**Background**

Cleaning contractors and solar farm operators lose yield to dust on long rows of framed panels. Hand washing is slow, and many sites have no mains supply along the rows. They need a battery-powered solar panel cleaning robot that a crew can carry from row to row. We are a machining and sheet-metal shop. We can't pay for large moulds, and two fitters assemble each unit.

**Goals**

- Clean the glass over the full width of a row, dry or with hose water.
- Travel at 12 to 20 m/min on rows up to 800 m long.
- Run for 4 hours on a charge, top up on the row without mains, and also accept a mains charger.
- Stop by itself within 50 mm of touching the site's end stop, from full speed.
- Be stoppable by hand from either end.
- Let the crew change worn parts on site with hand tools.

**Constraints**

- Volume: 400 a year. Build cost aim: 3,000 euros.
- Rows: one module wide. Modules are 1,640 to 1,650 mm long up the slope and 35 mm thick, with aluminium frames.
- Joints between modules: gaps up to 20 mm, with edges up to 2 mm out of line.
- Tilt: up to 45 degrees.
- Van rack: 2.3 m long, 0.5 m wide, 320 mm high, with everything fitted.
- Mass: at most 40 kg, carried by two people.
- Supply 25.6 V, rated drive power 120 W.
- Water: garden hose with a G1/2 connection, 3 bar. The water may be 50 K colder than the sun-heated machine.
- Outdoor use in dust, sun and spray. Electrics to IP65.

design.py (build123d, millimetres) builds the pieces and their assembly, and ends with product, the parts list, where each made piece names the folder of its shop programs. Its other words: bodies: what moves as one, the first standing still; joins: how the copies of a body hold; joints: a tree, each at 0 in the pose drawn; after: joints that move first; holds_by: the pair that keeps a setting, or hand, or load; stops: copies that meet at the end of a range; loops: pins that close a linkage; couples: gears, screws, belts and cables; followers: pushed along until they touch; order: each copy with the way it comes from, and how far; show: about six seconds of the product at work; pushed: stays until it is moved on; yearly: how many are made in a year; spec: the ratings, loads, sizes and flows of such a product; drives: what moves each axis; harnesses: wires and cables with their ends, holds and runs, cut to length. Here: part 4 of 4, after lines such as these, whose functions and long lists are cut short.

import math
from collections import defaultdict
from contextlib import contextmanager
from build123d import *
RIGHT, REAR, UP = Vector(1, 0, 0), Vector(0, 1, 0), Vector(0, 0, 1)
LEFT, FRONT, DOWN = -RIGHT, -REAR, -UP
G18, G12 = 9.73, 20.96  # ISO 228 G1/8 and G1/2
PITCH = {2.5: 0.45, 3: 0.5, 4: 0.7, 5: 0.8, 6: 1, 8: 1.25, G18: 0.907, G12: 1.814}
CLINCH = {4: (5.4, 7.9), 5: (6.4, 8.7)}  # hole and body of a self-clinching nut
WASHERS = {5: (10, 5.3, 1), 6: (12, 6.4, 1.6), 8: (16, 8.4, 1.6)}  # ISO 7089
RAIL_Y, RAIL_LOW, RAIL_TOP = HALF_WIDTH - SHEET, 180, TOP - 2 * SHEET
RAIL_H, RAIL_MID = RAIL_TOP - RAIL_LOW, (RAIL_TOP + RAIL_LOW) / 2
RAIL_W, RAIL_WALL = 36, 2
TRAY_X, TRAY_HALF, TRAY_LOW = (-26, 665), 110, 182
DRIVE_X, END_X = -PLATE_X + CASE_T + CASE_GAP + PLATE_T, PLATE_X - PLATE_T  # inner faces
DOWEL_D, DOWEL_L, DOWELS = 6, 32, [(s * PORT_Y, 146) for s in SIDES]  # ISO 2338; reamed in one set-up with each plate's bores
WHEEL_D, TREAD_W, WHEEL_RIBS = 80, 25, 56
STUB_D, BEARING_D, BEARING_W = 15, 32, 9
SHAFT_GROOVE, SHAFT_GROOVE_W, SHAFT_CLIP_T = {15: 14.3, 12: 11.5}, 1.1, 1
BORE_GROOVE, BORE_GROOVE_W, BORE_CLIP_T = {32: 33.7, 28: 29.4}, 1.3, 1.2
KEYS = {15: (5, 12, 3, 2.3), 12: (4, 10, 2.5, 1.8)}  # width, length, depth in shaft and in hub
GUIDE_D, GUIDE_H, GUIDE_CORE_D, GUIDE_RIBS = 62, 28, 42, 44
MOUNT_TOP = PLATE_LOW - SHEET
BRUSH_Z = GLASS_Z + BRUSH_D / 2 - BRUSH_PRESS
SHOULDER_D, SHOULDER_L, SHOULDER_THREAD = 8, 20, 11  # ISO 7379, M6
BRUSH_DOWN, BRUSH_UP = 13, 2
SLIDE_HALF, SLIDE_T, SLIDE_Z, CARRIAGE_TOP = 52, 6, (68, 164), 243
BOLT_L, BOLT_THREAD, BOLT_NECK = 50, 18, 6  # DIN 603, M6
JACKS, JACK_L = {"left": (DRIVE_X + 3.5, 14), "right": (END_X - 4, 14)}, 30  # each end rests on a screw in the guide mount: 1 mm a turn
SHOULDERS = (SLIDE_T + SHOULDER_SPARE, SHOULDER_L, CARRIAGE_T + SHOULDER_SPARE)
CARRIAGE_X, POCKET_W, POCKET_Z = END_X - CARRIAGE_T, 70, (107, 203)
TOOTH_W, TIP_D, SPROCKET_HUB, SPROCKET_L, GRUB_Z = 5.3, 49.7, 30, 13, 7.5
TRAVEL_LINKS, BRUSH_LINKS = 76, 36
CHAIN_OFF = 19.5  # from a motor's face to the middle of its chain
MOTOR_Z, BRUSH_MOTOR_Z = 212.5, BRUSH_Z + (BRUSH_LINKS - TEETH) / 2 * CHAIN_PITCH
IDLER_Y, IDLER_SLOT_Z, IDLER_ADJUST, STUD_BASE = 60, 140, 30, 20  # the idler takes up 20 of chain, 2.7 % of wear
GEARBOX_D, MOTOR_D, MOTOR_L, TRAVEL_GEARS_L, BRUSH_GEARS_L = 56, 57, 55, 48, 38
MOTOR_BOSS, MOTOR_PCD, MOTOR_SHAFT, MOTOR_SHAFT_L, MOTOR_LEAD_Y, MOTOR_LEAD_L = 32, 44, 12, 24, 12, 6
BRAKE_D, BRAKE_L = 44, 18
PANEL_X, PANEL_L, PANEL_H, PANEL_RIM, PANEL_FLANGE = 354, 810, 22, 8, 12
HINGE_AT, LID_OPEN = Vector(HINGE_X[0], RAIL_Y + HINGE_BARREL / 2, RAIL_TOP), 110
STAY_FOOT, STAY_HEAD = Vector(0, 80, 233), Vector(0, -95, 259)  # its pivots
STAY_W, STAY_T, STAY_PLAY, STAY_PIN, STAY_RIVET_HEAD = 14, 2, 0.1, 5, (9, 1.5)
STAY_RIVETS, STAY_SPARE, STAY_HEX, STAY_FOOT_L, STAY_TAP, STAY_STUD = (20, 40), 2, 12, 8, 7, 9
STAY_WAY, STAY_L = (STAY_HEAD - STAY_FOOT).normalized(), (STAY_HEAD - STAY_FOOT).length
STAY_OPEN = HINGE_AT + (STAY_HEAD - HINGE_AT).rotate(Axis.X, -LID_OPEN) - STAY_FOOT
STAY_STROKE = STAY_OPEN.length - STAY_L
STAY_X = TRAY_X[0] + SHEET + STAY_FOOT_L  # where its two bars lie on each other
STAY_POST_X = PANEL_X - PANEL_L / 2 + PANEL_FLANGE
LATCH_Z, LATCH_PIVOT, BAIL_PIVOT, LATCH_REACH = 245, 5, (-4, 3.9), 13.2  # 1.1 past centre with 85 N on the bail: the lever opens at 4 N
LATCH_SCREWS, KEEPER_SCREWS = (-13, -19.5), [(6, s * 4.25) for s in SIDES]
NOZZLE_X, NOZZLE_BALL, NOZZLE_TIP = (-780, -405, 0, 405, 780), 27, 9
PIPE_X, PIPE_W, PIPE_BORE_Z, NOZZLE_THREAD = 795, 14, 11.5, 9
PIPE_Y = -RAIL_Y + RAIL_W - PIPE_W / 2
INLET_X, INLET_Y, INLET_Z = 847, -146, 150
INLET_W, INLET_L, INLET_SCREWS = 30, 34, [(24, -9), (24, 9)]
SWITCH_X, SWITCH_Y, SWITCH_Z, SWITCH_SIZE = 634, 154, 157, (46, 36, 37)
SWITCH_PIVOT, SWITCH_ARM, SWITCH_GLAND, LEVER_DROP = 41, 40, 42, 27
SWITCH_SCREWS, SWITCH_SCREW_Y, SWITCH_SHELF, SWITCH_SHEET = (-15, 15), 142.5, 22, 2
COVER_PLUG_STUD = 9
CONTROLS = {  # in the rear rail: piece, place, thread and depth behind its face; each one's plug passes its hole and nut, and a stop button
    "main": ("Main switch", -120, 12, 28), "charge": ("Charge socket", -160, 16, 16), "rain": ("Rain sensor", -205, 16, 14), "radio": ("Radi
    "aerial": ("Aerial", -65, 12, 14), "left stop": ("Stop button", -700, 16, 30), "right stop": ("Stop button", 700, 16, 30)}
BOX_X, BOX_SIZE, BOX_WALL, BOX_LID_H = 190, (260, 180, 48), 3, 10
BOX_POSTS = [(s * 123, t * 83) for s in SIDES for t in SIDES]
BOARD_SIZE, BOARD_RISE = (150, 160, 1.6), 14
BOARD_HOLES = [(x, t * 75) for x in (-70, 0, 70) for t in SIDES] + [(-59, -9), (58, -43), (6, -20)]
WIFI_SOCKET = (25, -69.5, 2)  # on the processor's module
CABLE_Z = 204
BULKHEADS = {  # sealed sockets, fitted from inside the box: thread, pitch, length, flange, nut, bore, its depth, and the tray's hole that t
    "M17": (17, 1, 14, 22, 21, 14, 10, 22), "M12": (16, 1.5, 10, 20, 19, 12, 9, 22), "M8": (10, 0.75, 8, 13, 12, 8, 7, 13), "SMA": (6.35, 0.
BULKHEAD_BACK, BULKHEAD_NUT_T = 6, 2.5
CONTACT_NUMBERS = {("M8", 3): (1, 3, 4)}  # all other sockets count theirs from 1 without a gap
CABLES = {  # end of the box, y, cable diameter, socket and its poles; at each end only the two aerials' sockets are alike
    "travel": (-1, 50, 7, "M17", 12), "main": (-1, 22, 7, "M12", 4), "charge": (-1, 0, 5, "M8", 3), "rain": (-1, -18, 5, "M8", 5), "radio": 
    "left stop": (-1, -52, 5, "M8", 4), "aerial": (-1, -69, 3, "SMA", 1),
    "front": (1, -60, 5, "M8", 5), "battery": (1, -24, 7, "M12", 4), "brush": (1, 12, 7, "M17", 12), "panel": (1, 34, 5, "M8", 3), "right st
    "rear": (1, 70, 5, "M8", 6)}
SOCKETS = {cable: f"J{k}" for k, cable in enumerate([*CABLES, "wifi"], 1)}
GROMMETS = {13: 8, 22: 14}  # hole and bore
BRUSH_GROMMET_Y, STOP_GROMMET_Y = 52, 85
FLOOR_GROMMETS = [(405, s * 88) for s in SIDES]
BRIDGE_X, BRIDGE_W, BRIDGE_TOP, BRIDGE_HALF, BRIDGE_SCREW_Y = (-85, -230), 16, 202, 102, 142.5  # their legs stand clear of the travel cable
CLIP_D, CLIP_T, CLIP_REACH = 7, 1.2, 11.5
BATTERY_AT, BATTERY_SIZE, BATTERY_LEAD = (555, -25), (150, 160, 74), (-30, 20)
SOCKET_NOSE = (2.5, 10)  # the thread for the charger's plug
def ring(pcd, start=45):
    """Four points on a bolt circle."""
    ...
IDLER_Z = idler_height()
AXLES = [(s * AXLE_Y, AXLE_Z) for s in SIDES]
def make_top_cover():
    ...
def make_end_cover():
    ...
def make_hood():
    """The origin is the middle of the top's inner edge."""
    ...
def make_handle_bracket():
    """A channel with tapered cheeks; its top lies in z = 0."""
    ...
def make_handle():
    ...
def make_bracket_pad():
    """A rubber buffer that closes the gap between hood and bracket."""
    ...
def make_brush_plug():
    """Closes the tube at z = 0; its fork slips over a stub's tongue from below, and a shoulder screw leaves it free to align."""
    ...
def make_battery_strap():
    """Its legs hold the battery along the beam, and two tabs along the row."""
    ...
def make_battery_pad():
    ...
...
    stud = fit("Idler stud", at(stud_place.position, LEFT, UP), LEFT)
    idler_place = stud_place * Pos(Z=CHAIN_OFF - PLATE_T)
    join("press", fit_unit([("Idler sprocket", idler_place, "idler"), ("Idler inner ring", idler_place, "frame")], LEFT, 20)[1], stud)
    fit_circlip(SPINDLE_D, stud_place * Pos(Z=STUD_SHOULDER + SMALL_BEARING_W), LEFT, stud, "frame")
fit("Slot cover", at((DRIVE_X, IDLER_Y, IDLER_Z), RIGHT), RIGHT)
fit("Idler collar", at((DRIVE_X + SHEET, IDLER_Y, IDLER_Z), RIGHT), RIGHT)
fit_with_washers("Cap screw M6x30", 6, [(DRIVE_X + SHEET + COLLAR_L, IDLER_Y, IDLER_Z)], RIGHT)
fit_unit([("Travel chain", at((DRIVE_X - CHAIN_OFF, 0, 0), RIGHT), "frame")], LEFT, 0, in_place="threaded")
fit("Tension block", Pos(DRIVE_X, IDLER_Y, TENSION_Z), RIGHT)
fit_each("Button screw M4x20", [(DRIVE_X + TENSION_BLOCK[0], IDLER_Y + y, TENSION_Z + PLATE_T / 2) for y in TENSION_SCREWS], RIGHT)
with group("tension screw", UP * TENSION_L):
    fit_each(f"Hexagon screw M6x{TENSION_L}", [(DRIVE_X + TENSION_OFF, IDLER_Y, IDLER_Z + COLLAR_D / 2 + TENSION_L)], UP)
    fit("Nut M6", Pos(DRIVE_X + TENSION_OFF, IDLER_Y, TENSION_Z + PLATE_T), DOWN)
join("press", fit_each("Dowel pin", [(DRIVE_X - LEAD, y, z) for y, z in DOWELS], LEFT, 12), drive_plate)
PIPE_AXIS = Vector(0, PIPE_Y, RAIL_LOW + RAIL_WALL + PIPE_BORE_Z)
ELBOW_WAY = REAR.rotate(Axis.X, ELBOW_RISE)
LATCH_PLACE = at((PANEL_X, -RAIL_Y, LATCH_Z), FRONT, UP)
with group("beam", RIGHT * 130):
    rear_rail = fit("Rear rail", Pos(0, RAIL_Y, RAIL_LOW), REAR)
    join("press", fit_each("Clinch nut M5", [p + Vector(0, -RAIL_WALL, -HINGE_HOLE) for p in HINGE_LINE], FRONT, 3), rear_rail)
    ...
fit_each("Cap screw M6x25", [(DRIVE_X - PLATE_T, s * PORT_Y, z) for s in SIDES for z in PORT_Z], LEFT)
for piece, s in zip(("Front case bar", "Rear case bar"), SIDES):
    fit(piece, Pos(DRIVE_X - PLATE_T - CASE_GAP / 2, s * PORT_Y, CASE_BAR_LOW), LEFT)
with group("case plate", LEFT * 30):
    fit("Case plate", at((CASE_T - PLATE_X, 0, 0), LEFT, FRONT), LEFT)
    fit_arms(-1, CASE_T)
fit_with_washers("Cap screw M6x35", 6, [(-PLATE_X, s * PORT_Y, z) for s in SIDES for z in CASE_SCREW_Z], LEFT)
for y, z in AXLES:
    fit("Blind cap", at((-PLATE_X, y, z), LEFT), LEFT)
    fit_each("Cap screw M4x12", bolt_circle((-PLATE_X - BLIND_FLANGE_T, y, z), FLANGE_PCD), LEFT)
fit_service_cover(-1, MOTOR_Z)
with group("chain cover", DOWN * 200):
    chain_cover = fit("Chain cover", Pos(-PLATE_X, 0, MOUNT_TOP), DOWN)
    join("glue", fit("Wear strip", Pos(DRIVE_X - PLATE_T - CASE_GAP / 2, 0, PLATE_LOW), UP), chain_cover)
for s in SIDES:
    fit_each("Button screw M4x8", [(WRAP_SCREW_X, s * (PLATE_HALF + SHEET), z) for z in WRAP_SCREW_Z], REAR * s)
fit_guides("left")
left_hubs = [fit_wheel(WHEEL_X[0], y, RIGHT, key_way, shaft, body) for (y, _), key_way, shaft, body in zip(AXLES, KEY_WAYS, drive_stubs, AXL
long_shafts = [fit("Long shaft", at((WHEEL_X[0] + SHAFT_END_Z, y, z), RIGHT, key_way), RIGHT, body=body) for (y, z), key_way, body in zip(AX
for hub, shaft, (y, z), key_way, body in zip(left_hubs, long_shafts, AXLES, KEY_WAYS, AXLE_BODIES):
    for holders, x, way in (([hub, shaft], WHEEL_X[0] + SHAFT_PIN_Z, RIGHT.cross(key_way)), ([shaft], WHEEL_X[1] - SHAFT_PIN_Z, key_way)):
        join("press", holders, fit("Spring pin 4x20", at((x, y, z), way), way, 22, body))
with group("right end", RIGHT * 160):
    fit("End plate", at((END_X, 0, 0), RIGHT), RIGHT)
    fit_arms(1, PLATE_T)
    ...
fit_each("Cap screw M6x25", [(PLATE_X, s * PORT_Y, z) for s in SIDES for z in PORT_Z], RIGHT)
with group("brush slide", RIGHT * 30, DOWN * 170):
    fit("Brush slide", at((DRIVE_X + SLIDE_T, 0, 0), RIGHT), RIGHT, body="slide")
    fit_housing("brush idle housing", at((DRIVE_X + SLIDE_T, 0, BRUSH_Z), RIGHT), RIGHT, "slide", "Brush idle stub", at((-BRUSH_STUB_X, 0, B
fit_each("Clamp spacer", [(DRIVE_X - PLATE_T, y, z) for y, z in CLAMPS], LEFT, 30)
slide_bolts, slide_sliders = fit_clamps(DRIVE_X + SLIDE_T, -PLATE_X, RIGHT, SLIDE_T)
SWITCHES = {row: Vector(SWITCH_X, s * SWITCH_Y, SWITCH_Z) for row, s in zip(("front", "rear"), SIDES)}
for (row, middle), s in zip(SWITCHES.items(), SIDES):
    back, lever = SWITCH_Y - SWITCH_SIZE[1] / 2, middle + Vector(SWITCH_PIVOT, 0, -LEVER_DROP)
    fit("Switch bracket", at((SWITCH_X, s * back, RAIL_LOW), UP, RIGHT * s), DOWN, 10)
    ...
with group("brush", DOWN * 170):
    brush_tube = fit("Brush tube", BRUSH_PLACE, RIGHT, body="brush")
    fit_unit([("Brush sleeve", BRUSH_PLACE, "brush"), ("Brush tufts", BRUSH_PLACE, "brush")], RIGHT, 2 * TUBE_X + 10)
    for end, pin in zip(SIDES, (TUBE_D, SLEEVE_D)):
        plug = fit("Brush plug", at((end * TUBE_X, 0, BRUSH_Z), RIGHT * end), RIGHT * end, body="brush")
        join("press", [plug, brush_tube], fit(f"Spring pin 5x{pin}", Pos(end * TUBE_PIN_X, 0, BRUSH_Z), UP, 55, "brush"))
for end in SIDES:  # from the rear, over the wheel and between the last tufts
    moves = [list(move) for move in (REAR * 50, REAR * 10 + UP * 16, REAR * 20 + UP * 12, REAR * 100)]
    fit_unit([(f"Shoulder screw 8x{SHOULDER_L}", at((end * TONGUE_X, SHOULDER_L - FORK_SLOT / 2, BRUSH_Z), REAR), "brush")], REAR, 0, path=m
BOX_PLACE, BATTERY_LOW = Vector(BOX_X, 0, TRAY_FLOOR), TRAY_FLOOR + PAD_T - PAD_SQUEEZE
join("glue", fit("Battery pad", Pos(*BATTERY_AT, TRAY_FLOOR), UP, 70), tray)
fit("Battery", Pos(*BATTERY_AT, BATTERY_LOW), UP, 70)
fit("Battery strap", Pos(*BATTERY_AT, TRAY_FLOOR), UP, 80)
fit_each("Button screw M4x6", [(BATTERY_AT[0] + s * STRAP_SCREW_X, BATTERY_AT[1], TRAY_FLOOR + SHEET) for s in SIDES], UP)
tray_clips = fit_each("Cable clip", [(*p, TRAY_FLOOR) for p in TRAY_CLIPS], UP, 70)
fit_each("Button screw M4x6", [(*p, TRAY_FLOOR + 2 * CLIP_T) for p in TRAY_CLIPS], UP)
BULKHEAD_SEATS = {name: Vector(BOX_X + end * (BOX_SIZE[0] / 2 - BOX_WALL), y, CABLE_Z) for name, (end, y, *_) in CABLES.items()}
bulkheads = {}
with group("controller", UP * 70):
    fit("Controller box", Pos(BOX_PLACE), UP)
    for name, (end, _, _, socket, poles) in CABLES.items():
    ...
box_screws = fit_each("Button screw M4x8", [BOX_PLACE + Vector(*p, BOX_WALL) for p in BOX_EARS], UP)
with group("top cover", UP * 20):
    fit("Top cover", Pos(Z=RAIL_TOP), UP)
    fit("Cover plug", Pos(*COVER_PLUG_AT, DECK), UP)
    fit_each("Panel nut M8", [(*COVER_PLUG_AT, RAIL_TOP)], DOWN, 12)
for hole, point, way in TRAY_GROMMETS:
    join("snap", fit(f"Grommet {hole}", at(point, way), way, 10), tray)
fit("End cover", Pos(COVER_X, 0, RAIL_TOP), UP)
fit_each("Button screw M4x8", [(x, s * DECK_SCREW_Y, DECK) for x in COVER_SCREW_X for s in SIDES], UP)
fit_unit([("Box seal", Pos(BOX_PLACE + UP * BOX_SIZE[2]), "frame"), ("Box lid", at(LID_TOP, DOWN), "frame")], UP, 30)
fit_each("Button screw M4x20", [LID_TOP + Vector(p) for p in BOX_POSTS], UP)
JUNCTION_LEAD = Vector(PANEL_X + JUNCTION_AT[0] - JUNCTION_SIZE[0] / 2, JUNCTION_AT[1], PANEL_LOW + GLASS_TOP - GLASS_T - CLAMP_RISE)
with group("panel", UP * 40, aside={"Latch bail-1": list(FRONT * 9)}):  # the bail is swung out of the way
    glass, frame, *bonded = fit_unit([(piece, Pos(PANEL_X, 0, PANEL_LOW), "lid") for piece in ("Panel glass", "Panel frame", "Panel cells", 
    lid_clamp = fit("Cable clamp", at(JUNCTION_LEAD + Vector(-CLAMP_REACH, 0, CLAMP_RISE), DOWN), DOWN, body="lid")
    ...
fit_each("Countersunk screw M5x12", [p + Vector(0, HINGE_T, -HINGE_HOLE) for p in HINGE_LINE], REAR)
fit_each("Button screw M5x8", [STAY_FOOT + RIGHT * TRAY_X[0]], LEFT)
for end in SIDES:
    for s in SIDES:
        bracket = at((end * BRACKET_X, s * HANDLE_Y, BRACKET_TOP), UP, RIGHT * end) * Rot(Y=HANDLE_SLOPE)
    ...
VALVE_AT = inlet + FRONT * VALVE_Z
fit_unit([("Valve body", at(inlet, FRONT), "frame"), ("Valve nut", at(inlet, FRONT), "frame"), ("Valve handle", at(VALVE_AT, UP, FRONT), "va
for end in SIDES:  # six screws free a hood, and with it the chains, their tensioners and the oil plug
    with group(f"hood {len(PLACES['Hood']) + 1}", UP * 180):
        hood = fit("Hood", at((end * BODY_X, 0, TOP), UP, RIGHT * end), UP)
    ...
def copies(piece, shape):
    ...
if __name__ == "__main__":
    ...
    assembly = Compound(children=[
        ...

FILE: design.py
        *copies("Brush tufts", make_brush_tufts()),  # Brush tufts
        *copies("Brush plug", make_brush_plug()),  # Brush plug
        *copies("Spring pin 5x50", make_spring_pin(5, 50)),  # Spring pin 5x50
        *copies("Spring pin 5x40", make_spring_pin(5, 40)),  # Spring pin 5x40
        *copies("Shoulder screw 8x20", make_shoulder_screw(20)),  # Shoulder screw 8x20
        *copies("Battery pad", make_battery_pad()),  # Battery pad
        *copies("Battery", make_battery()),  # Battery
        *copies("Battery strap", make_battery_strap()),  # Battery strap
        *copies("Controller box", make_controller_box()),  # Controller box
        *copies("Socket M17 12 pole", make_bulkhead("M17")),  # Socket M17 12 pole
        *copies("Socket M12 4 pole", make_bulkhead("M12")),  # Socket M12 4 pole
        *copies("Socket M8 3 pole", make_bulkhead("M8", 3, male=True)),  # Socket M8 3 pole
        *copies("Socket M8 4 pole", make_bulkhead("M8", 4)),  # Socket M8 4 pole
        *copies("Socket M8 5 pole", make_bulkhead("M8", 5)),  # Socket M8 5 pole
        *copies("Socket M8 6 pole", make_bulkhead("M8", 6)),  # Socket M8 6 pole
        *copies("Socket SMA 1 pole", make_bulkhead("SMA")),  # Socket SMA 1 pole
        *copies("Socket nut M17", make_bulkhead_nut("M17")),  # Socket nut M17
        *copies("Socket nut M12", make_bulkhead_nut("M12")),  # Socket nut M12
        *copies("Socket nut M8", make_bulkhead_nut("M8")),  # Socket nut M8
        *copies("Socket nut SMA", make_bulkhead_nut("SMA")),  # Socket nut SMA
        *copies("Controller board", make_controller_board()),  # Controller board
        *copies("Top cover", make_top_cover()),  # Top cover
        *copies("Aerial", make_aerial()),  # Aerial
        *copies("Cover plug", make_cover_plug()),  # Cover plug
        *copies("Panel nut M8", make_nut(8, 11, 3)),  # Panel nut M8
        *copies("End cover", make_end_cover()),  # End cover
        *copies("Box seal", make_box_seal()),  # Box seal
        *copies("Box lid", make_box_lid()),  # Box lid
        *copies("Button screw M4x20", make_screw("Button", 4, 20)),  # Button screw M4x20
        *copies("Panel glass", make_panel_glass()),  # Panel glass
        *copies("Panel frame", make_panel_frame()),  # Panel frame
        *copies("Panel cells", make_panel_cells()),  # Panel cells
        *copies("Panel junction box", make_junction_box()),  # Panel junction box
        *copies("Cable clamp", make_cable_clamp()),  # Cable clamp
        *copies("Lid gasket", make_lid_gasket()),  # Lid gasket
        *copies("Hinge moving leaf", make_hinge_leaf(1)),  # Hinge moving leaf
        *copies("Hinge fixed leaf", make_hinge_leaf(-1)),  # Hinge fixed leaf
        *copies("Countersunk screw M5x12", make_screw("Countersunk", 5, 12)),  # Countersunk screw M5x12
        *copies("Stay foot", make_stay_foot()),  # Stay foot
        *copies("Stay arm", make_stay_arm()),  # Stay arm
        *copies("Stay slide", make_stay_slide()),  # Stay slide
        *copies("Stay post", make_stay_post()),  # Stay post
        *copies("Latch keeper", make_latch_keeper()),  # Latch keeper
        *copies("Button screw M2.5x6", make_screw("Button", 2.5, 6)),  # Button screw M2.5x6
        *copies("Hood", make_hood()),  # Hood
        *copies("Button screw M4x10", make_screw("Button", 4, 10)),  # Button screw M4x10
        *copies("Bracket pad", make_bracket_pad()),  # Bracket pad
        *copies("Handle", make_handle()),  # Handle
        *copies("Handle bracket", make_handle_bracket()),  # Handle bracket
        *copies("Cap screw M4x35", make_screw("Cap", 4, 35)),  # Cap screw M4x35
        *copies("Valve body", make_valve_body()),  # Valve body
        *copies("Valve nut", make_valve_nut()),  # Valve nut
        *copies("Valve handle", make_valve_handle()),  # Valve handle
    ])


# ---------------------------------------------------------------- the product

def made(material, finish, *names):
    return {name: {"folder": name.lower().replace(" ", "_"), "material": material, "finish": finish} for name in names}


def bought(name, material, finish, grams, **more):
    return {"bought": name, "material": material, "finish": finish, "grams": grams, **more}


def threads(d, points, run, male=False, pitch=None):
    return [{"male": male, "d": d, "pitch": pitch or PITCH[d], "from": list(Vector(p)), "to": list(Vector(p) + run)} for p in points]


def stud_thread(d, z0, z1, pitch=None, male=True):
    return threads(d, [(0, 0, z0)], UP * (z1 - z0), male, pitch)


def hinge(name, on, point, axis, **more):
    return {"name": name, "type": "hinge", "on": on, "moves": name, "at": list(point), "axis": list(axis), **more}


STAINLESS = "stainless steel"
SCREW_STANDARDS = {"Cap": "ISO4762", "Button": "ISO7380", "Countersunk": "ISO10642", "Set": "ISO4026", "Hexagon": "ISO4017"}
TRAVEL_MOTOR = "brushless planetary gear motor 24 V 60 W, 36:1, 83 rpm, 5.5 N m, Hall sensors, power-off brake 0.3 N m, IP65"
BRUSH_MOTOR = "brushless planetary gear motor 24 V 60 W, 10:1, 300 rpm, 1.7 N m, Hall sensors, IP65"
IDLER = "stainless idler sprocket 06B-1, 15 teeth, with sealed ball bearing, bore 12"
BRUSH = "tufted brush sleeve 130 x 1550, bore 40, black PA6 bristles in spiral rows"
PANEL = "framed solar panel 36 V 40 W, 810 x 297 x 22, polycrystalline"  # ordered with nut strips in its frame
HINGE = "one-way torque hinge 50 x 50, left, free to open, 2.5 N m against closing, for M5"
STAY = f"sliding lid stay {STAY_L:.0f} to {STAY_OPEN.length:.0f}, stainless, 500 N, swivel ends tapped M5 and with stud M6"
LATCH = "toggle latch 40 x 15, wire bail, stainless, screwed from behind, 200 N"
SWITCH = "roller lever limit switch, spring return, changeover with positive opening, gold contacts, 24 V 3 A, IP65, with cable"
STOP = "sealed emergency stop button M16, IP65, 2 NC, 24 V 3 A, with cable"
BOX = "flanged ABS enclosure 260 x 180 x 59, IP65, brass inserts, drilled for sockets"
VALVE = "garden hose shut-off valve G1/2, quarter turn, with coupling nipple, 6 bar"  # its plug's seals, keeper and end stops are inside
NOZZLES = {"Nozzle": "swivel spray nozzle M6, flat fan 130 degrees, 1 l/min at 3 bar", "End nozzle": "swivel spray nozzle M6, off-centre fan 80 degrees, 0.6 l/min at 3 bar"}
# Only the two charging inputs have three poles and male contacts, so their live plugs are shrouded and enter no sensor's socket.
SOCKET_RATINGS = {("M17", 12): ("60 V, 5 A", 24), ("M12", 4): ("T-coded, 63 V, 12 A", 16), ("SMA", 1): ("50 ohm", 3),
                  ("M8", 3): ("A-coded, male contacts, 60 V, 3 A", 5), ("M8", 4): ("A-coded, female contacts, 30 V, 3 A", 5),
                  ("M8", 5): ("B-coded, female contacts, 30 V, 3 A", 5), ("M8", 6): ("A-coded, female contacts, 30 V, 1.5 A", 5)}

PIECES = {
    **made("aluminium 6063-T6", "anodised aluminium", "Front rail", "Rear rail", "Spray pipe", "Handle", "Brush tube"),
    **made("aluminium 5052-H32", "#ececec paint", "Top cover", "End cover", "Tray"),
    **made("aluminium 5052-H32", "#1b1c1e paint", "Hood"),
    **made("aluminium 5052-H32", "anodised aluminium", "Cross member", "Cable bridge", "Chain cover", "Service cover", "Slot cover", "Battery strap"),
    **made("aluminium 6061-T6", "anodised aluminium", "Drive plate", "Case plate", "End plate", "Front case bar", "Rear case bar", "Seal cap", "Blind cap", "Bearing housing",
           "Wheel hub", "Wheel spacer", "Left guide mount", "Right guide mount", "Handle arm", "Brush slide", "Motor plate", "Tension block"),
    **made("aluminium 6061-T6", "black anodised", "Wheel core", "Guide core", "Brush carriage", "Brush plug", "Inlet block"),
    **made("stainless steel 303", STAINLESS, "Drive stub", "Wheel stub", "Brush idle stub", "Brush drive stub", "Idler stud", "Guide spindle", "Nozzle bush"),
    **made("stainless steel 304", STAINLESS, "Long shaft", "Handle bracket", "Switch bracket"),
    **made("TPU", "#d9a514 plastic", "Wheel tyre", "Guide tyre"),
    **made("rubber EPDM", "black rubber", "Bracket pad"),
    **made("PET", "white plastic", "Wear strip"),
    **made("foam", "grey foam", "Lid gasket", "Battery pad"),  # closed-cell EPDM, about 10 kPa when squeezed by a third
    **made("FR4", "green", "Controller board"),
    # Screws in tapped holes take medium thread locker, and the threads of the water kit pipe sealant.
    **{name: {"bought": f"{SCREW_STANDARDS[name.split()[0]]} {name.split()[2]}", "finish": STAINLESS} for name in PLACES if " screw M" in name},
    **{f"Washer M{d}": {"bought": f"ISO7089 M{d}", "finish": STAINLESS} for d in WASHERS},
    "Jack screw": {"bought": f"ISO4762 M6x{JACK_L}", "finish": STAINLESS},  # with a nylon patch, so that it stays as set
    "Dowel pin": {"bought": f"ISO2338 {DOWEL_D}x{DOWEL_L}", "finish": STAINLESS},
    "Carriage bolt": bought("carriage bolt M6 x 50, DIN 603, stainless", "stainless steel 304", STAINLESS, 12.2, threads=stud_thread(6, -BOLT_L, BOLT_THREAD - BOLT_L)),
    "Nut M6": {"bought": "ISO4032 M6", "finish": STAINLESS},
    "Idler collar": bought("aluminium spacer 12 x 6.4 x 10, for M6", "aluminium", "anodised aluminium", 2.2),
    "Clamp spacer": bought("aluminium spacer 12 x 6.4 x 25, for M6", "aluminium", "anodised aluminium", 5.5),
    **{f"Shoulder screw 8x{long}": bought(f"shoulder screw 8 x {long}, M6, ISO 7379, stainless", "stainless steel 304", STAINLESS, 7 + 0.4 * long,
                                          threads=stud_thread(6, -long, -long - SHOULDER_THREAD)) for long in SHOULDERS},
    **{f"Lock nut M{d}": {"bought": f"ISO10511 M{d}", "finish": STAINLESS} for d in (4, 6, 8)},
    **{f"Clinch nut M{d}": {"bought": f"CLINCH M{d}", "finish": STAINLESS} for d in CLINCH},
    **{f"Panel nut M{d}": bought(f"panel nut M{d} x 1", "brass", "nickel", d / 8, threads=stud_thread(d, 0, 3, 1, False)) for d in (8, 12, 16)},
    **{f"Bearing {size} {side} ring": {"bought": f"BEARING {size}", "finish": STAINLESS} for size in (6001, 6002) for side in ("inner", "outer")},  # sealed on both sides; balls and seals are drawn as part of the outer ring
    **{f"Circlip {d}": bought(f"shaft circlip DIN 471 {d} x 1, groove {g} x 1.1", "stainless spring steel 301", STAINLESS, 0.7, flexible=True) for d, g in SHAFT_GROOVE.items()},
    **{f"Circlip {d}": bought(f"bore circlip DIN 472 {d} x 1.2, groove {g} x 1.3", "stainless spring steel 301", STAINLESS, 2, flexible=True) for d, g in BORE_GROOVE.items()},
    **{f"Key {w}": bought(f"stainless parallel key DIN 6885, form A, {w} x {w} x {long}", "stainless steel 316", STAINLESS, w - 3) for w, long, _, _ in KEYS.values()},
    **{f"Spring pin {d}x{long}": bought(f"slotted spring pin ISO 8752 {d} x {long}, heavy duty, stainless", "stainless spring steel 301", STAINLESS, grams)
       for d, long, grams in ((4, 20, 1.2), (5, 20, 1.8), (5, 40, 3.7), (5, 50, 4.6))},
    "Shaft seal": bought("rotary shaft seal 15 x 26 x 7, type A, nbr", "rubber", "black rubber", 5.5),
    **{f"Sprocket {d}": bought(f"sprocket 06B-1, 15 teeth, short hub, bore {d}, keyway {KEYS[d][0]}", "steel C45", "zinc steel", 85,
                               threads=threads(4, [(SPROCKET_HUB / 2, 0, GRUB_Z)], LEFT * (SPROCKET_HUB - d) / 2)) for d in KEYS},
    "Idler sprocket": bought(IDLER, "stainless steel 304", STAINLESS, 60),
    "Idler inner ring": bought(IDLER, "stainless steel 420", STAINLESS, 7),
    "Travel chain": bought(f"roller chain 06B-1, simplex, {TRAVEL_LINKS} pitches with connecting link", "steel", "nickel", 296),
    "Brush chain": bought(f"roller chain 06B-1, simplex, {BRUSH_LINKS} pitches, endless", "steel", "nickel", 140),
    "Travel motor": bought(TRAVEL_MOTOR, "steel", "black paint", 1330, threads=threads(5, ring(MOTOR_PCD), DOWN * 10)),
    "Travel motor shaft": bought(TRAVEL_MOTOR, "steel C45", "steel", 30),
    "Brush motor": bought(BRUSH_MOTOR, "steel", "black paint", 1050, threads=threads(5, ring(MOTOR_PCD), DOWN * 10)),
    "Brush motor shaft": bought(BRUSH_MOTOR, "steel C45", "steel", 30),
    "Brush sleeve": bought(BRUSH, "PP", "#3a3a3c plastic", 936),
    "Brush tufts": bought(BRUSH, "PA6", "#0c0c0d plastic", 450),
    "Panel glass": bought(PANEL, "glass", "white", 2000),
    "Panel frame": bought(PANEL, "aluminium", "aluminium", 498,
                          threads=threads(5, HINGE_TAPS, FRONT * 8) + threads(2.5, KEEPER_TAPS, REAR * 8) + threads(6, [STAY_TAP_AT], LEFT * (PANEL_FLANGE - FRAME_WALL))),
    "Panel cells": bought(PANEL, "silicon", "#56535f plastic", 115),
    "Panel junction box": bought(PANEL, "ABS", "black plastic", 45),
    "Hinge fixed leaf": bought(HINGE, "zinc die-cast", "black powder coated", 71),
    "Hinge moving leaf": bought(HINGE, "zinc die-cast", "black powder coated", 49),

    "Stay foot": bought(STAY, "stainless steel 304", STAINLESS, 8, threads=stud_thread(5, -STAY_FOOT_L, STAY_TAP - STAY_FOOT_L, male=False)),
    "Stay arm": bought(STAY, "stainless steel 304", STAINLESS, 26),
    "Stay slide": bought(STAY, "stainless steel 304", STAINLESS, 39),
    "Stay post": bought(STAY, "stainless steel 304", STAINLESS, 23, threads=stud_thread(6, STAY_POST_X - STAY_X, STAY_POST_X - STAY_X - STAY_STUD)),
    "Latch base": bought(LATCH, "stainless steel 304", STAINLESS, 3, threads=threads(3, [(x, 0) for x in LATCH_SCREWS], UP * 5)),
    "Latch lever": bought(LATCH, "stainless steel 304", STAINLESS, 2.5),
    "Latch bail": bought(LATCH, "stainless spring steel 301", STAINLESS, 1.1),
    "Latch keeper": bought("catch plate for toggle latch 40, 15 wide, stainless, 250 N", "stainless steel 304", STAINLESS, 1.1),
    **{name + " holder": bought(unit, "brass", "black nickel", 10, threads=stud_thread(6, 0, -NOZZLE_THREAD)) for name, unit in NOZZLES.items()},
    **{name + " tip": bought(unit, "acetal (POM)", "#d9a514 plastic", 0.9) for name, unit in NOZZLES.items()},
    "Pipe plug": bought("screw plug DIN908 G1/8 with sealing ring", "stainless steel 316", STAINLESS, 6, threads=stud_thread(G18, 0, -6)),
    "Hose fitting": bought("push-in fitting G1/8, 8 mm tube, straight, 10 bar", "PBT", "grey plastic", 6, threads=stud_thread(G18, 0, -6)),
    "Hose elbow": bought("push-in elbow G1/8, 8 mm tube, swivelling, 10 bar", "PBT", "grey plastic", 9, threads=stud_thread(G18, 0, -6)),
    "Valve body": bought(VALVE, "ASA", "#26262b plastic", 32, threads=stud_thread(G12, 0, -10)),
    "Valve nut": bought(VALVE, "ASA", "#e8540f plastic", 4),
    "Valve handle": bought(VALVE, "acetal (POM)", "#e8540f plastic", 10),
    "Limit switch": bought(SWITCH, "aluminium A380", "#9c9482 paint", 110, threads=threads(4, [(x, -SWITCH_SIZE[1] / 2) for x in SWITCH_SCREWS], REAR * 8)),
    "Limit switch head": bought(SWITCH, "zinc die-cast", "black paint", 45),
    "Limit switch gland": bought(SWITCH, "PA6", "black plastic", 5),
    "Limit switch cover": bought(SWITCH, "PA6", "black plastic", 5),
    "Limit switch screw": bought(SWITCH, "stainless steel 304", STAINLESS, 0.3),
    "Limit switch lever": bought(SWITCH, "stainless steel 304", STAINLESS, 25),
    "Limit switch roller": bought(SWITCH, "PA6", "black plastic", 5),
    "Main switch": bought("toggle switch M12, on-off, SPST, 15 A 28 V DC, IP67, potted, with cable", "PA6", "nickel", 28, threads=stud_thread(12, -RAIL_WALL, 8, 1)),
    "Stop button": bought(STOP, "PA6", "yellow plastic", 10, threads=stud_thread(16, 0, -RAIL_WALL - 6, 1)),
    "Stop button head": bought(STOP, "PA6", "red plastic", 6),
    "Charge socket": bought("charging socket GX16, front mounting, 2 pins, 125 V, 7 A, potted, with cable", "zinc alloy", "nickel", 12,
                            threads=stud_thread(16, 0, -RAIL_WALL - 6, 1) + stud_thread(16, *SOCKET_NOSE, 1)),
    "Socket cap": bought("screw-on sealing cap for a GX16 socket, with gasket", "zinc alloy", "nickel", 8, threads=stud_thread(16, SOCKET_NOSE[0] + 1, SOCKET_NOSE[1], 1, False)),
    "Rain sensor": bought("resistive rain sensor 3.3 V, M16 stud, IP67, with cable", "ASA", "grey plastic", 22, threads=stud_thread(16, 0, -RAIL_WALL - 6, 1)),
    "Aerial": bought("cellular puck aerial 48 x 29, 698 to 960 and 1710 to 2700 MHz, hollow M12 stud, IP67, with RG174 lead", "ASA", "black plastic", 60,
                     threads=stud_thread(12, 0, -RAIL_WALL - 6, 1)),
    "Cover plug": bought("domed blanking plug M8 x 1, with sealing ring", "ASA", "white plastic", 1.7, threads=stud_thread(8, 0, -COVER_PLUG_STUD, 1)),
    "Radio aerial": bought("puck aerial 433 MHz and 2.4 GHz, M12 stud, IP67, with RG174 lead", "ASA", "black plastic", 30, threads=stud_thread(12, 0, -RAIL_WALL - 6, 1)),
    "Battery": bought("sealed LiFePO4 battery pack 25.6 V 15 Ah, IP67, with protection board (BMS) that charges from 0 to 45 C only, 10k thermistor and plug lead", "ABS", "blue plastic", 3000),
    "Controller box": bought(BOX, "ABS", "light grey plastic", 300, threads=threads(3, [(*p, BOARD_RISE) for p in BOARD_HOLES], DOWN * 8) + threads(4, [(*p, BOX_SIZE[2]) for p in BOX_POSTS], DOWN * 12)),
    "Box seal": bought(BOX, "rubber EPDM", "black rubber", 4),
    "Box lid": bought(BOX, "ABS", "light grey plastic", 165),
    **{f"Socket {socket} {poles} pole": bought(f"panel socket {socket}, {poles}-pole, rear mount, IP67, {rating}, with leads", "brass", "nickel", grams,
                                               threads=stud_thread(BULKHEADS[socket][0], 0, BULKHEADS[socket][2], BULKHEADS[socket][1]))
       for (socket, poles), (rating, grams) in SOCKET_RATINGS.items()},
    **{f"Socket nut {socket}": bought(f"panel nut {d} x {pitch}", "brass", "nickel", round(d * d / 120, 1), threads=stud_thread(d, 0, BULKHEAD_NUT_T, pitch, False))
       for socket, (d, pitch, *_) in BULKHEADS.items()},
    **{f"Grommet {hole}": bought(f"slit rubber grommet for a {hole} mm hole, {hole} x {bore}, 1.5 mm panel", "rubber", "black rubber", hole / 10, flexible=True) for hole, bore in GROMMETS.items()},
    "Cable clamp": bought("self-adhesive cable clamp 25 x 25 for a cable of 5 mm", "PA6", "black plastic", 1.7),
    "Cable clip": bought("nylon P-clip 7 mm, 10 wide, M4, black", "PA6", "black plastic", 0.7, flexible=True),
}


# Rails: battery 25.6 V through a fuse of 10 A and the main switch, clamped by a 30 V suppressor; motor rail 25.6 V, 6.6 A, behind the 16 A stop relay,
#   which closes only when 330 ohm have charged the rail; 25.6 V through a fuse of 1 A for the relay's coil and the parking brake, 0.2 A,
#   for 12 V, 0.1 A (gates, Hall sensors; a step-down converter that is off between runs) and for 3.3 V, 0.8 A (processor, radios, inputs).
#   Charging: the panel, 36 V 1.1 A, and a mains charger, 29.2 V 2 A, pass one series switch, which they power themselves. It opens at 28.0 V,
#   with the pack under 2 or over 44 C, and with its thermistor open or shorted, whatever main switch and processor do.
# Travel motor and brush motor: an MC33035 bridge each, 3.3 A, limited to 5 A when it drives; phases, Hall sensors and the travel motor's brake share one cable each.
#   To brake, a bridge is first disabled, which turns its high sides off in 9 us; 0.2 ms or more later its low sides short the windings.
#   Only these limit the braking current: about 10 A at first, in transistors of 35 A.
# Both stop buttons lie in two loops: one feeds the relay's coil and the parking brake, the other holds a latch. Once it is cleared, both bridges brake,
#   and only a new start command sets it again. The processor reads the latch and the motor rail, and does not start on a welded contact.
# Limit switches: 3 cores each. The one that leads in the direction of travel feeds the latch's loop, and so stops the robot as a stop button does, without
#   the processor. Its changeover contact goes from the feed to ground, so that neither a broken nor a shorted cable hides the stop. The processor reads both.
# Rain sensor: a processor input, 2 cores. Remote and WiFi share one aerial on the rear rail; the modem has the other.
def lead(copy, point, out, by="lead"):
    return {"on": copy, "by": by, "at": list(point), "out": list(out)}


def on_board(name, **more):
    return {"board": "Controller board-1", "ref": SOCKETS[name], **more}


def harness(name, kind, cores, far_end, way, after=box_screws[-1], holds=None):
    """The tail from the board to a socket in the box's wall, and the unit's cable that plugs in there; cores: net, colour, mm2 and amps, pin by pin."""
    end, _, d, socket, poles = CABLES[name]
    out, inside = RIGHT * end, BULKHEAD_SEATS[name]
    back = lead(bulkheads[name], inside - out * BULKHEAD_BACK, -out)
    plug = lead(bulkheads[name], inside + out * BULKHEADS[socket][2], out, {"M12": f"M12 power {poles}", "SMA": "SMA"}.get(socket, f"{socket} {poles}"))
    plug["keyed"] = "colour rings" if socket == "SMA" else f"the only {socket} with {poles} poles at its end of the box"
    cable = {"kind": kind, "d": d, "from": "box", "to": "unit"}
    tail = {"name": name.capitalize() + " tail", "after": board_screws[-1], "runs": [["board", TAILS.get(name, TAIL), "socket"]]}
    if cores:
        numbers = CONTACT_NUMBERS.get((socket, poles), range(1, poles + 1))
        pins = [(net, str(k), f"{colour} {mm2} mm2", amps) for k, (net, colour, mm2, amps) in zip(numbers, cores)]
        cable["cores"] = [[net, pin, pin, wire, amps] for net, pin, wire, amps in pins]
        tail |= {"ends": {"board": on_board(name, keyed="coding pins"), "socket": back},
                 "wires": [[net, f"board.{k}", "socket." + pin, wire, amps] for k, (net, pin, wire, amps) in enumerate(pins, 1)]}
    else:
        tail |= {"ends": {"board": on_board(name, keyed="colour rings", exit=list(FRONT)), "socket": back}, "cables": [{"kind": THIN_COAX, "d": 1.8, "from": "board", "to": "socket"}]}
    return [tail, {"name": name.capitalize() + " cable", "after": after, "ends": {"box": plug, "unit": far_end}, "holds": holds or {},
                   "runs": [["box", *[list(p) if isinstance(p, tuple) else p for p in way], "unit"]], "cables": [cable]}]


def control_lead(name):
    """The back of a unit in the rear rail, which is potted, as the brush throws water there."""
    _, x, _, depth = CONTROLS[name]
    return lead(controls[name], (x, RAIL_Y - depth, RAIL_MID), FRONT)


def tie(k, name):
    """A cable tie through a bridge, in the slots that are in line with that cable's socket."""
    _, y, d, _, _ = CABLES[name]
    return {bridges[k]: {"tie": bridges[k], "at": [BRIDGE_X[k], y, BRIDGE_TOP + d / 2], "along": list(RIGHT)}}


def control_harness(name, kind, cores, way, holds=None):
    """Out of the tray, over the first bridge, and on to a unit in the rear rail."""
    return harness(name, kind, cores, control_lead(name), [way[0], (TRAY_X[0], CABLES[name][1], CABLE_Z), bridges[0], *way[1:]], holds=tie(0, name) | (holds or {}))


def quarter_turn(name):
    """A point on the bend from the bridge to a unit in the rear rail."""
    x, back, _ = control_lead(name)["at"]
    return 0.3 * BRIDGE_X[0] + 0.7 * x, 0.7 * CABLES[name][1] + 0.3 * back, RAIL_MID


def held(copies, *offset):
    """Clips or clamps as holds; offset leads from each one's origin to the middle of its cable."""
    middle = lambda piece, _, k: (PLACES[piece][int(k) - 1] * Pos(*offset)).position
    return {copy: {"by": copy, "at": list(middle(*copy.rpartition("-"))), "along": list(RIGHT)} for copy in copies}


def spaced(copies, length):
    """Holds in turn, with the same free length between them."""
    return [step for copy in copies for step in (length, copy)][1:]


def motor_cores(motor):
    phases = [(f"{motor}_{phase}", colour, 0.5, 2.7) for phase, colour in zip("UVW", ("yellow", "green", "blue"))]
    halls = [(f"{motor}_H{sensor}", colour, 0.25, 0.01) for sensor, colour in zip("ABC", ("white", "brown", "grey"))]
    return [*phases, ("+12V", "red", 0.25, 0.03), *halls, ("GND", "black", 0.25, 0.03)]


def signal_cores(*nets, amps=0.01):
    return [(net, colour, 0.34, amps) for net, colour in zip(nets, ("brown", "white", "blue", "black"))]


IN_CLIP, IN_CLAMP = (0, -CLIP_REACH, CLIP_D / 2 + CLIP_T), (0, 0, CLAMP_RISE)
TAIL, TAILS = 38, {"radio": 125, "aerial": 70}  # free lengths from the board to a socket
SIGNAL_CABLE, SWITCH_CABLE, STOP_CABLE, THIN_COAX = "2x0.34 PUR cable", "3x0.34 PUR cable", "4x0.34 PUR cable", "coax RG178"
BOARD_TOP = BOX_PLACE + UP * (BOARD_RISE + BOARD_SIZE[2])
ELBOW_MOUTH = PIPE_AXIS + RIGHT * (PIPE_X + ELBOW_H) + ELBOW_WAY * ELBOW_REACH
HARNESSES = [
    *harness("travel", "10x0.25 PUR cable", [*motor_cores("TRAVEL"), ("COIL", "pink", 0.25, 0.2), ("PARK", "violet", 0.25, 0.2)],
             lead("Travel motor-1", (DRIVE_X + TRAVEL_GEARS_L + MOTOR_L + BRAKE_L + MOTOR_LEAD_L, MOTOR_LEAD_Y, MOTOR_Z), RIGHT),
             [160, (TRAY_X[0], CABLES["travel"][1], CABLE_Z), (BRIDGE_X[0], 76, RAIL_LOW + 11), *spaced(rail_clips, 115.5), 175], holds=held(rail_clips, *IN_CLIP)),
    *harness("brush", "8x0.25 PUR cable", motor_cores("BRUSH"), lead("Brush motor-1", (CARRIAGE_X - BRUSH_GEARS_L - MOTOR_L - MOTOR_LEAD_L, 0, BRUSH_MOTOR_Z + MOTOR_LEAD_Y), LEFT),
             [125, *spaced(tray_clips, 112), 195, (TRAY_X[1], BRUSH_GROMMET_Y, CABLE_Z)], holds=held(tray_clips, *IN_CLIP)),
    *harness("battery", "3x1.5 cable", [("BAT+", "red", 1.5, 7), ("GND", "black", 1.5, 7), ("NTC", "white", 0.5, 0.01)],
             lead("Battery-1", (BATTERY_AT[0] - BATTERY_SIZE[0] / 2, BATTERY_AT[1] + BATTERY_LEAD[0], BATTERY_LOW + BATTERY_LEAD[1]), LEFT), [120]),
    *control_harness("main", "2x1.5 cable", [("VSW", "brown", 1.5, 7), ("VBAT", "red", 1.5, 7)], [95, 120, quarter_turn("main")]),
    *control_harness("charge", "2x0.5 PUR cable", [("CHG+", "red", 0.5, 2), ("GND", "black", 0.5, 2)], [115, 175, quarter_turn("charge")]),
    *control_harness("rain", SIGNAL_CABLE, signal_cores("RAIN", "GND"), [115, 225, quarter_turn("rain")]),
    *control_harness("radio", "coax RG174", [], [130, 275, quarter_turn("radio")]),
    *control_harness("left stop", STOP_CABLE, signal_cores("VAUX", "STOP_A", "LOOP", "STOP_B", amps=0.25),
                     [115, 158, bridges[1], 200, *spaced(rail_clamps, 122), 150, (-675, 92, RAIL_MID)], tie(1, "charge") | held(rail_clamps, *IN_CLAMP)),
    *harness("right stop", STOP_CABLE, signal_cores("STOP_A", "COIL", "STOP_B", "CLEAR", amps=0.25), control_lead("right stop"),
             [145, (420, 78, 215), *spaced(tray_clamps, 112), 140, (TRAY_X[1], STOP_GROMMET_Y, CABLE_Z)], holds=held(tray_clamps, *IN_CLAMP)),
    *[part for k, ((row, middle), (x, y)) in enumerate(zip(SWITCHES.items(), FLOOR_GROMMETS), 1)
      for part in harness(row, SWITCH_CABLE, signal_cores("FEED_" + row.upper(), "END_" + row.upper(), "GND"), lead(f"Limit switch gland-{k}", middle + LEFT * SWITCH_GLAND, LEFT),
                          [288, (x - 15, 0.9 * y, CABLE_Z), (x, y, TRAY_LOW), (x + 35, 1.1 * y, SWITCH_Z)])],
    *harness("panel", "2x0.5 PUR robot cable", [("PV+", "red", 0.5, 1.1), ("GND", "black", 0.5, 1.1)], lead("Panel junction box-1", JUNCTION_LEAD, LEFT, "screw"),
             [290, (400, 25, 228), (435, 45, 240), (475, 78, 248), lid_clamp, 104], holds=held([lid_clamp], *IN_CLAMP)),
    *harness("aerial", "coax RG174", [], control_lead("aerial"),
             [300, (TRAY_X[0], CABLES["aerial"][1], CABLE_Z), *[(CONTROLS["aerial"][1], y, 222) for y in (-25, 60)]]),
    {"name": "WiFi jumper", "after": board_screws[-1], "runs": [["module", 42, "board"]], "cables": [{"kind": THIN_COAX, "d": 1.8, "from": "module", "to": "board"}],
     "ends": {"module": lead("Controller board-1", BOARD_TOP + Vector(WIFI_SOCKET), UP, "U.FL") | {"exit": list(LEFT), "row": list(REAR), "keyed": "colour rings"},
              "board": on_board("wifi", keyed="colour rings", exit=list(FRONT))}},
    {"name": "Water hose", "after": "@right end", "runs": [["inlet", 130, [INLET_X - 20, -58, 185], "pipe"]],
     "ends": {"inlet": lead("Hose fitting-1", inlet + REAR * (INLET_L + FITTING_H), REAR, "fitting"), "pipe": lead("Hose elbow-1", ELBOW_MOUTH, ELBOW_WAY, "fitting")},
     "cables": [{"kind": "PU hose 8x6", "d": 8, "from": "inlet", "to": "pipe"}]},
]

BRUSH_RANGE = [-BRUSH_DOWN, BRUSH_UP]
GUIDE_RATIO = WHEEL_D / GUIDE_D


def working(turns, sweeps):
    """The joints after so many turns of the wheels and of the brush."""
    guides = {name: 360 * turns * GUIDE_RATIO * -math.copysign(1, x) for name, (x, _) in GUIDES.items()}
    return {"travel motor": 360 * turns, "brush motor": 360 * sweeps, **guides}


def jacked(height):
    """The jack screws, turned for a height of the brush."""
    return {end + " jack": 360 * height / PITCH[6] for end in JACKS}


product = {
    "name": "Solar panel cleaning robot",
    "yearly": 400,
    "pieces": PIECES,
    "bodies": dict(BODIES),
    "joins": JOINS,
    "joints": [
        hinge("travel motor", "frame", (DRIVE_X, 0, MOTOR_Z), RIGHT),
        hinge("idler", "frame", (DRIVE_X - CHAIN_OFF, IDLER_Y, IDLER_Z), RIGHT),
        *[hinge(body, "frame", (DRIVE_X, y, z), RIGHT) for body, (y, z) in zip(AXLE_BODIES, AXLES)],
        *[hinge(body, "frame", (x, y, GUIDE_H / 2), UP) for body, (x, y) in GUIDES.items()],
        {"name": "brush height", "type": "slide", "on": "frame", "moves": "carriage", "at": [END_X, 0, BRUSH_Z], "axis": list(UP), "range": BRUSH_RANGE,
         "after": jacked(-BRUSH_DOWN), "holds_by": [carriage_bolts[0], "Brush carriage-1"]},
        {"name": "idle end height", "type": "slide", "on": "frame", "moves": "slide", "at": [DRIVE_X, 0, BRUSH_Z], "axis": list(UP), "range": BRUSH_RANGE,
         "after": jacked(-BRUSH_DOWN), "holds_by": [slide_bolts[0], "Brush slide-1"]},
        *[{"name": end + " jack", "type": "screw", "on": "frame", "moves": end + " jack", "at": [*place, MOUNT_TOP], "axis": list(UP), "pitch": PITCH[6],
           "range": [jacked(height)[end + " jack"] for height in BRUSH_RANGE], "after": {"brush height": BRUSH_UP}} for end, place in JACKS.items()],
        hinge("valve", "frame", VALVE_AT, UP, range=[0, 90]),
        hinge("brush motor", "carriage", (CARRIAGE_X, 0, BRUSH_MOTOR_Z), RIGHT),
        hinge("brush", "carriage", (CARRIAGE_X - BEARING_W, 0, BRUSH_Z), RIGHT),
        hinge("latch", "frame", (LATCH_PLACE * Pos(Z=LATCH_PIVOT)).position, LEFT, range=[0, 90]),
        hinge("bail", "latch", (LATCH_PLACE * Pos(BAIL_PIVOT[0], 0, BAIL_PIVOT[1])).position, RIGHT, range=[0, 100]),
        hinge("lid", "frame", HINGE_AT, LEFT, range=[0, LID_OPEN], after={"latch": 40, "bail": 90}, holds_by=["Hinge fixed leaf-1", "Hinge moving leaf-1"]),
        hinge("stay", "frame", stay_place.position, LEFT),
        {"name": "stay slide", "type": "slide", "on": "stay", "moves": "stay slide", "at": list(stay_place.position + STAY_WAY * STAY_RIVETS[1]), "axis": list(STAY_WAY),
         "range": [-STAY_SPARE, STAY_STROKE]},
        # The site's stop at each end of the row is a cam 200 long, from x = 713 to 740 and z = 115 to 126. It turns the lever 51 degrees, and the roller
        # then runs along its side: 89 of overtravel before it meets the bristles. From 0.35 m/s, wet and at 45 degrees of tilt, the robot stops in 31.
        # A lever trips at 20 degrees; its return spring and end stops are inside the switch
        *[hinge(row + " lever", "frame", middle + RIGHT * SWITCH_PIVOT, UP, range=[-70, 70], holds_by="load") for row, middle in SWITCHES.items()],
    ],
    "stops": [{"joint": joint, "at": end, "between": [plate, screws[0]]}
              for joint, plate, screws in (("brush height", "Brush carriage-1", carriage_sliders), ("idle end height", "Brush slide-1", slide_sliders)) for end in BRUSH_RANGE]
    + [{"joint": "lid", "at": LID_OPEN, "between": ["Stay slide-1", "Stay arm-1"]}],
    "loops": [{"between": ["slide", "brush"], "at": [DRIVE_X + SLIDE_T + BEARING_W, 0, BRUSH_Z], "axis": list(RIGHT)},
              {"between": ["stay slide", "lid"], "at": list(STAY_HEAD + RIGHT * (STAY_X - STAY_T / 2)), "axis": list(RIGHT)}],
    "couples": [
        *[{"follows": body, "drive": "travel motor", "between": [sprocket, travel_sprocket], "belt": "Travel chain-1"} for body, sprocket in zip(AXLE_BODIES, wheel_sprockets)],
        {"follows": "idler", "drive": "travel motor", "between": ["Idler sprocket-1", travel_sprocket], "belt": "Travel chain-1", "crossed": True},
        {"follows": "brush", "drive": "brush motor", "between": brush_sprockets, "belt": "Brush chain-1"},
    ],
    # A finger lifts the bail off its keeper and hooks it on again; the lever then draws the lid down and goes past centre
    "followers": [{"joint": "bail", "between": ["Latch bail-1", "Latch keeper-1"], "pushed": True}],
    "drives": [
        {"joint": "travel motor", "by": ["Travel motor-1", "Travel motor shaft-1"], "rated": 5.5, "peak": 8, "speed": 500, "brake": True},
        {"joint": "brush motor", "by": ["Brush motor-1", "Brush motor shaft-1"], "rated": 1.7, "peak": 2.5, "speed": 1800},
    ],
    "order": STEPS[0],
    "harnesses": HARNESSES,
    "show": [
        {"move": {"brush height": -8} | jacked(-8), "seconds": 0.8},
        {"move": working(2.5, -10), "seconds": 2.3, "steady": True},
        {"move": {"front lever": 51}, "seconds": 0.3},
        {"move": working(0, 0) | {"front lever": 0}, "seconds": 2.3, "steady": True},
        {"move": {"brush height": 0, "valve": 90} | jacked(0), "seconds": 0.8},
    ],
    "spec": {
        # watts is the two motors' rating. At work the brush draws 50 W, travel 20 W and the logic 4 W: 4 hours take 77 % of the battery's 384 Wh.
        "size": [2040, None, 300], "grams": 30000, "volts": 25.6, "watts": 120, "ip": 65, "run_hours": 4, "mates": [["Inlet block-1", "G1/2"]],
        "flows": [{"of": "water", "bar": 3, "bore": 1, "in": list(inlet + FRONT * 100), "out": [NOZZLE_X[0], PIPE_Y, RAIL_LOW - NOZZLE_BALL], "open": {"valve": 0}, "shut": {"valve": 90}}],
        "loads": [*[{"on": f"Handle-{k}", "newtons": 170, "way": list(UP)} for k in (1, 4)],  # carried by two handles
                  *[{"on": f"Guide tyre-{k}", "newtons": 120, "way": list(LEFT)} for k in (1, 2)],  # hanging on a module at 45 degrees
                  {"joint": "travel motor", "newton_metres": 8}, {"joint": "brush motor", "newton_metres": 2.5},  # stalled at the current limit
                  {"in": "Spray pipe-1", "bar": 3}],
    },
}
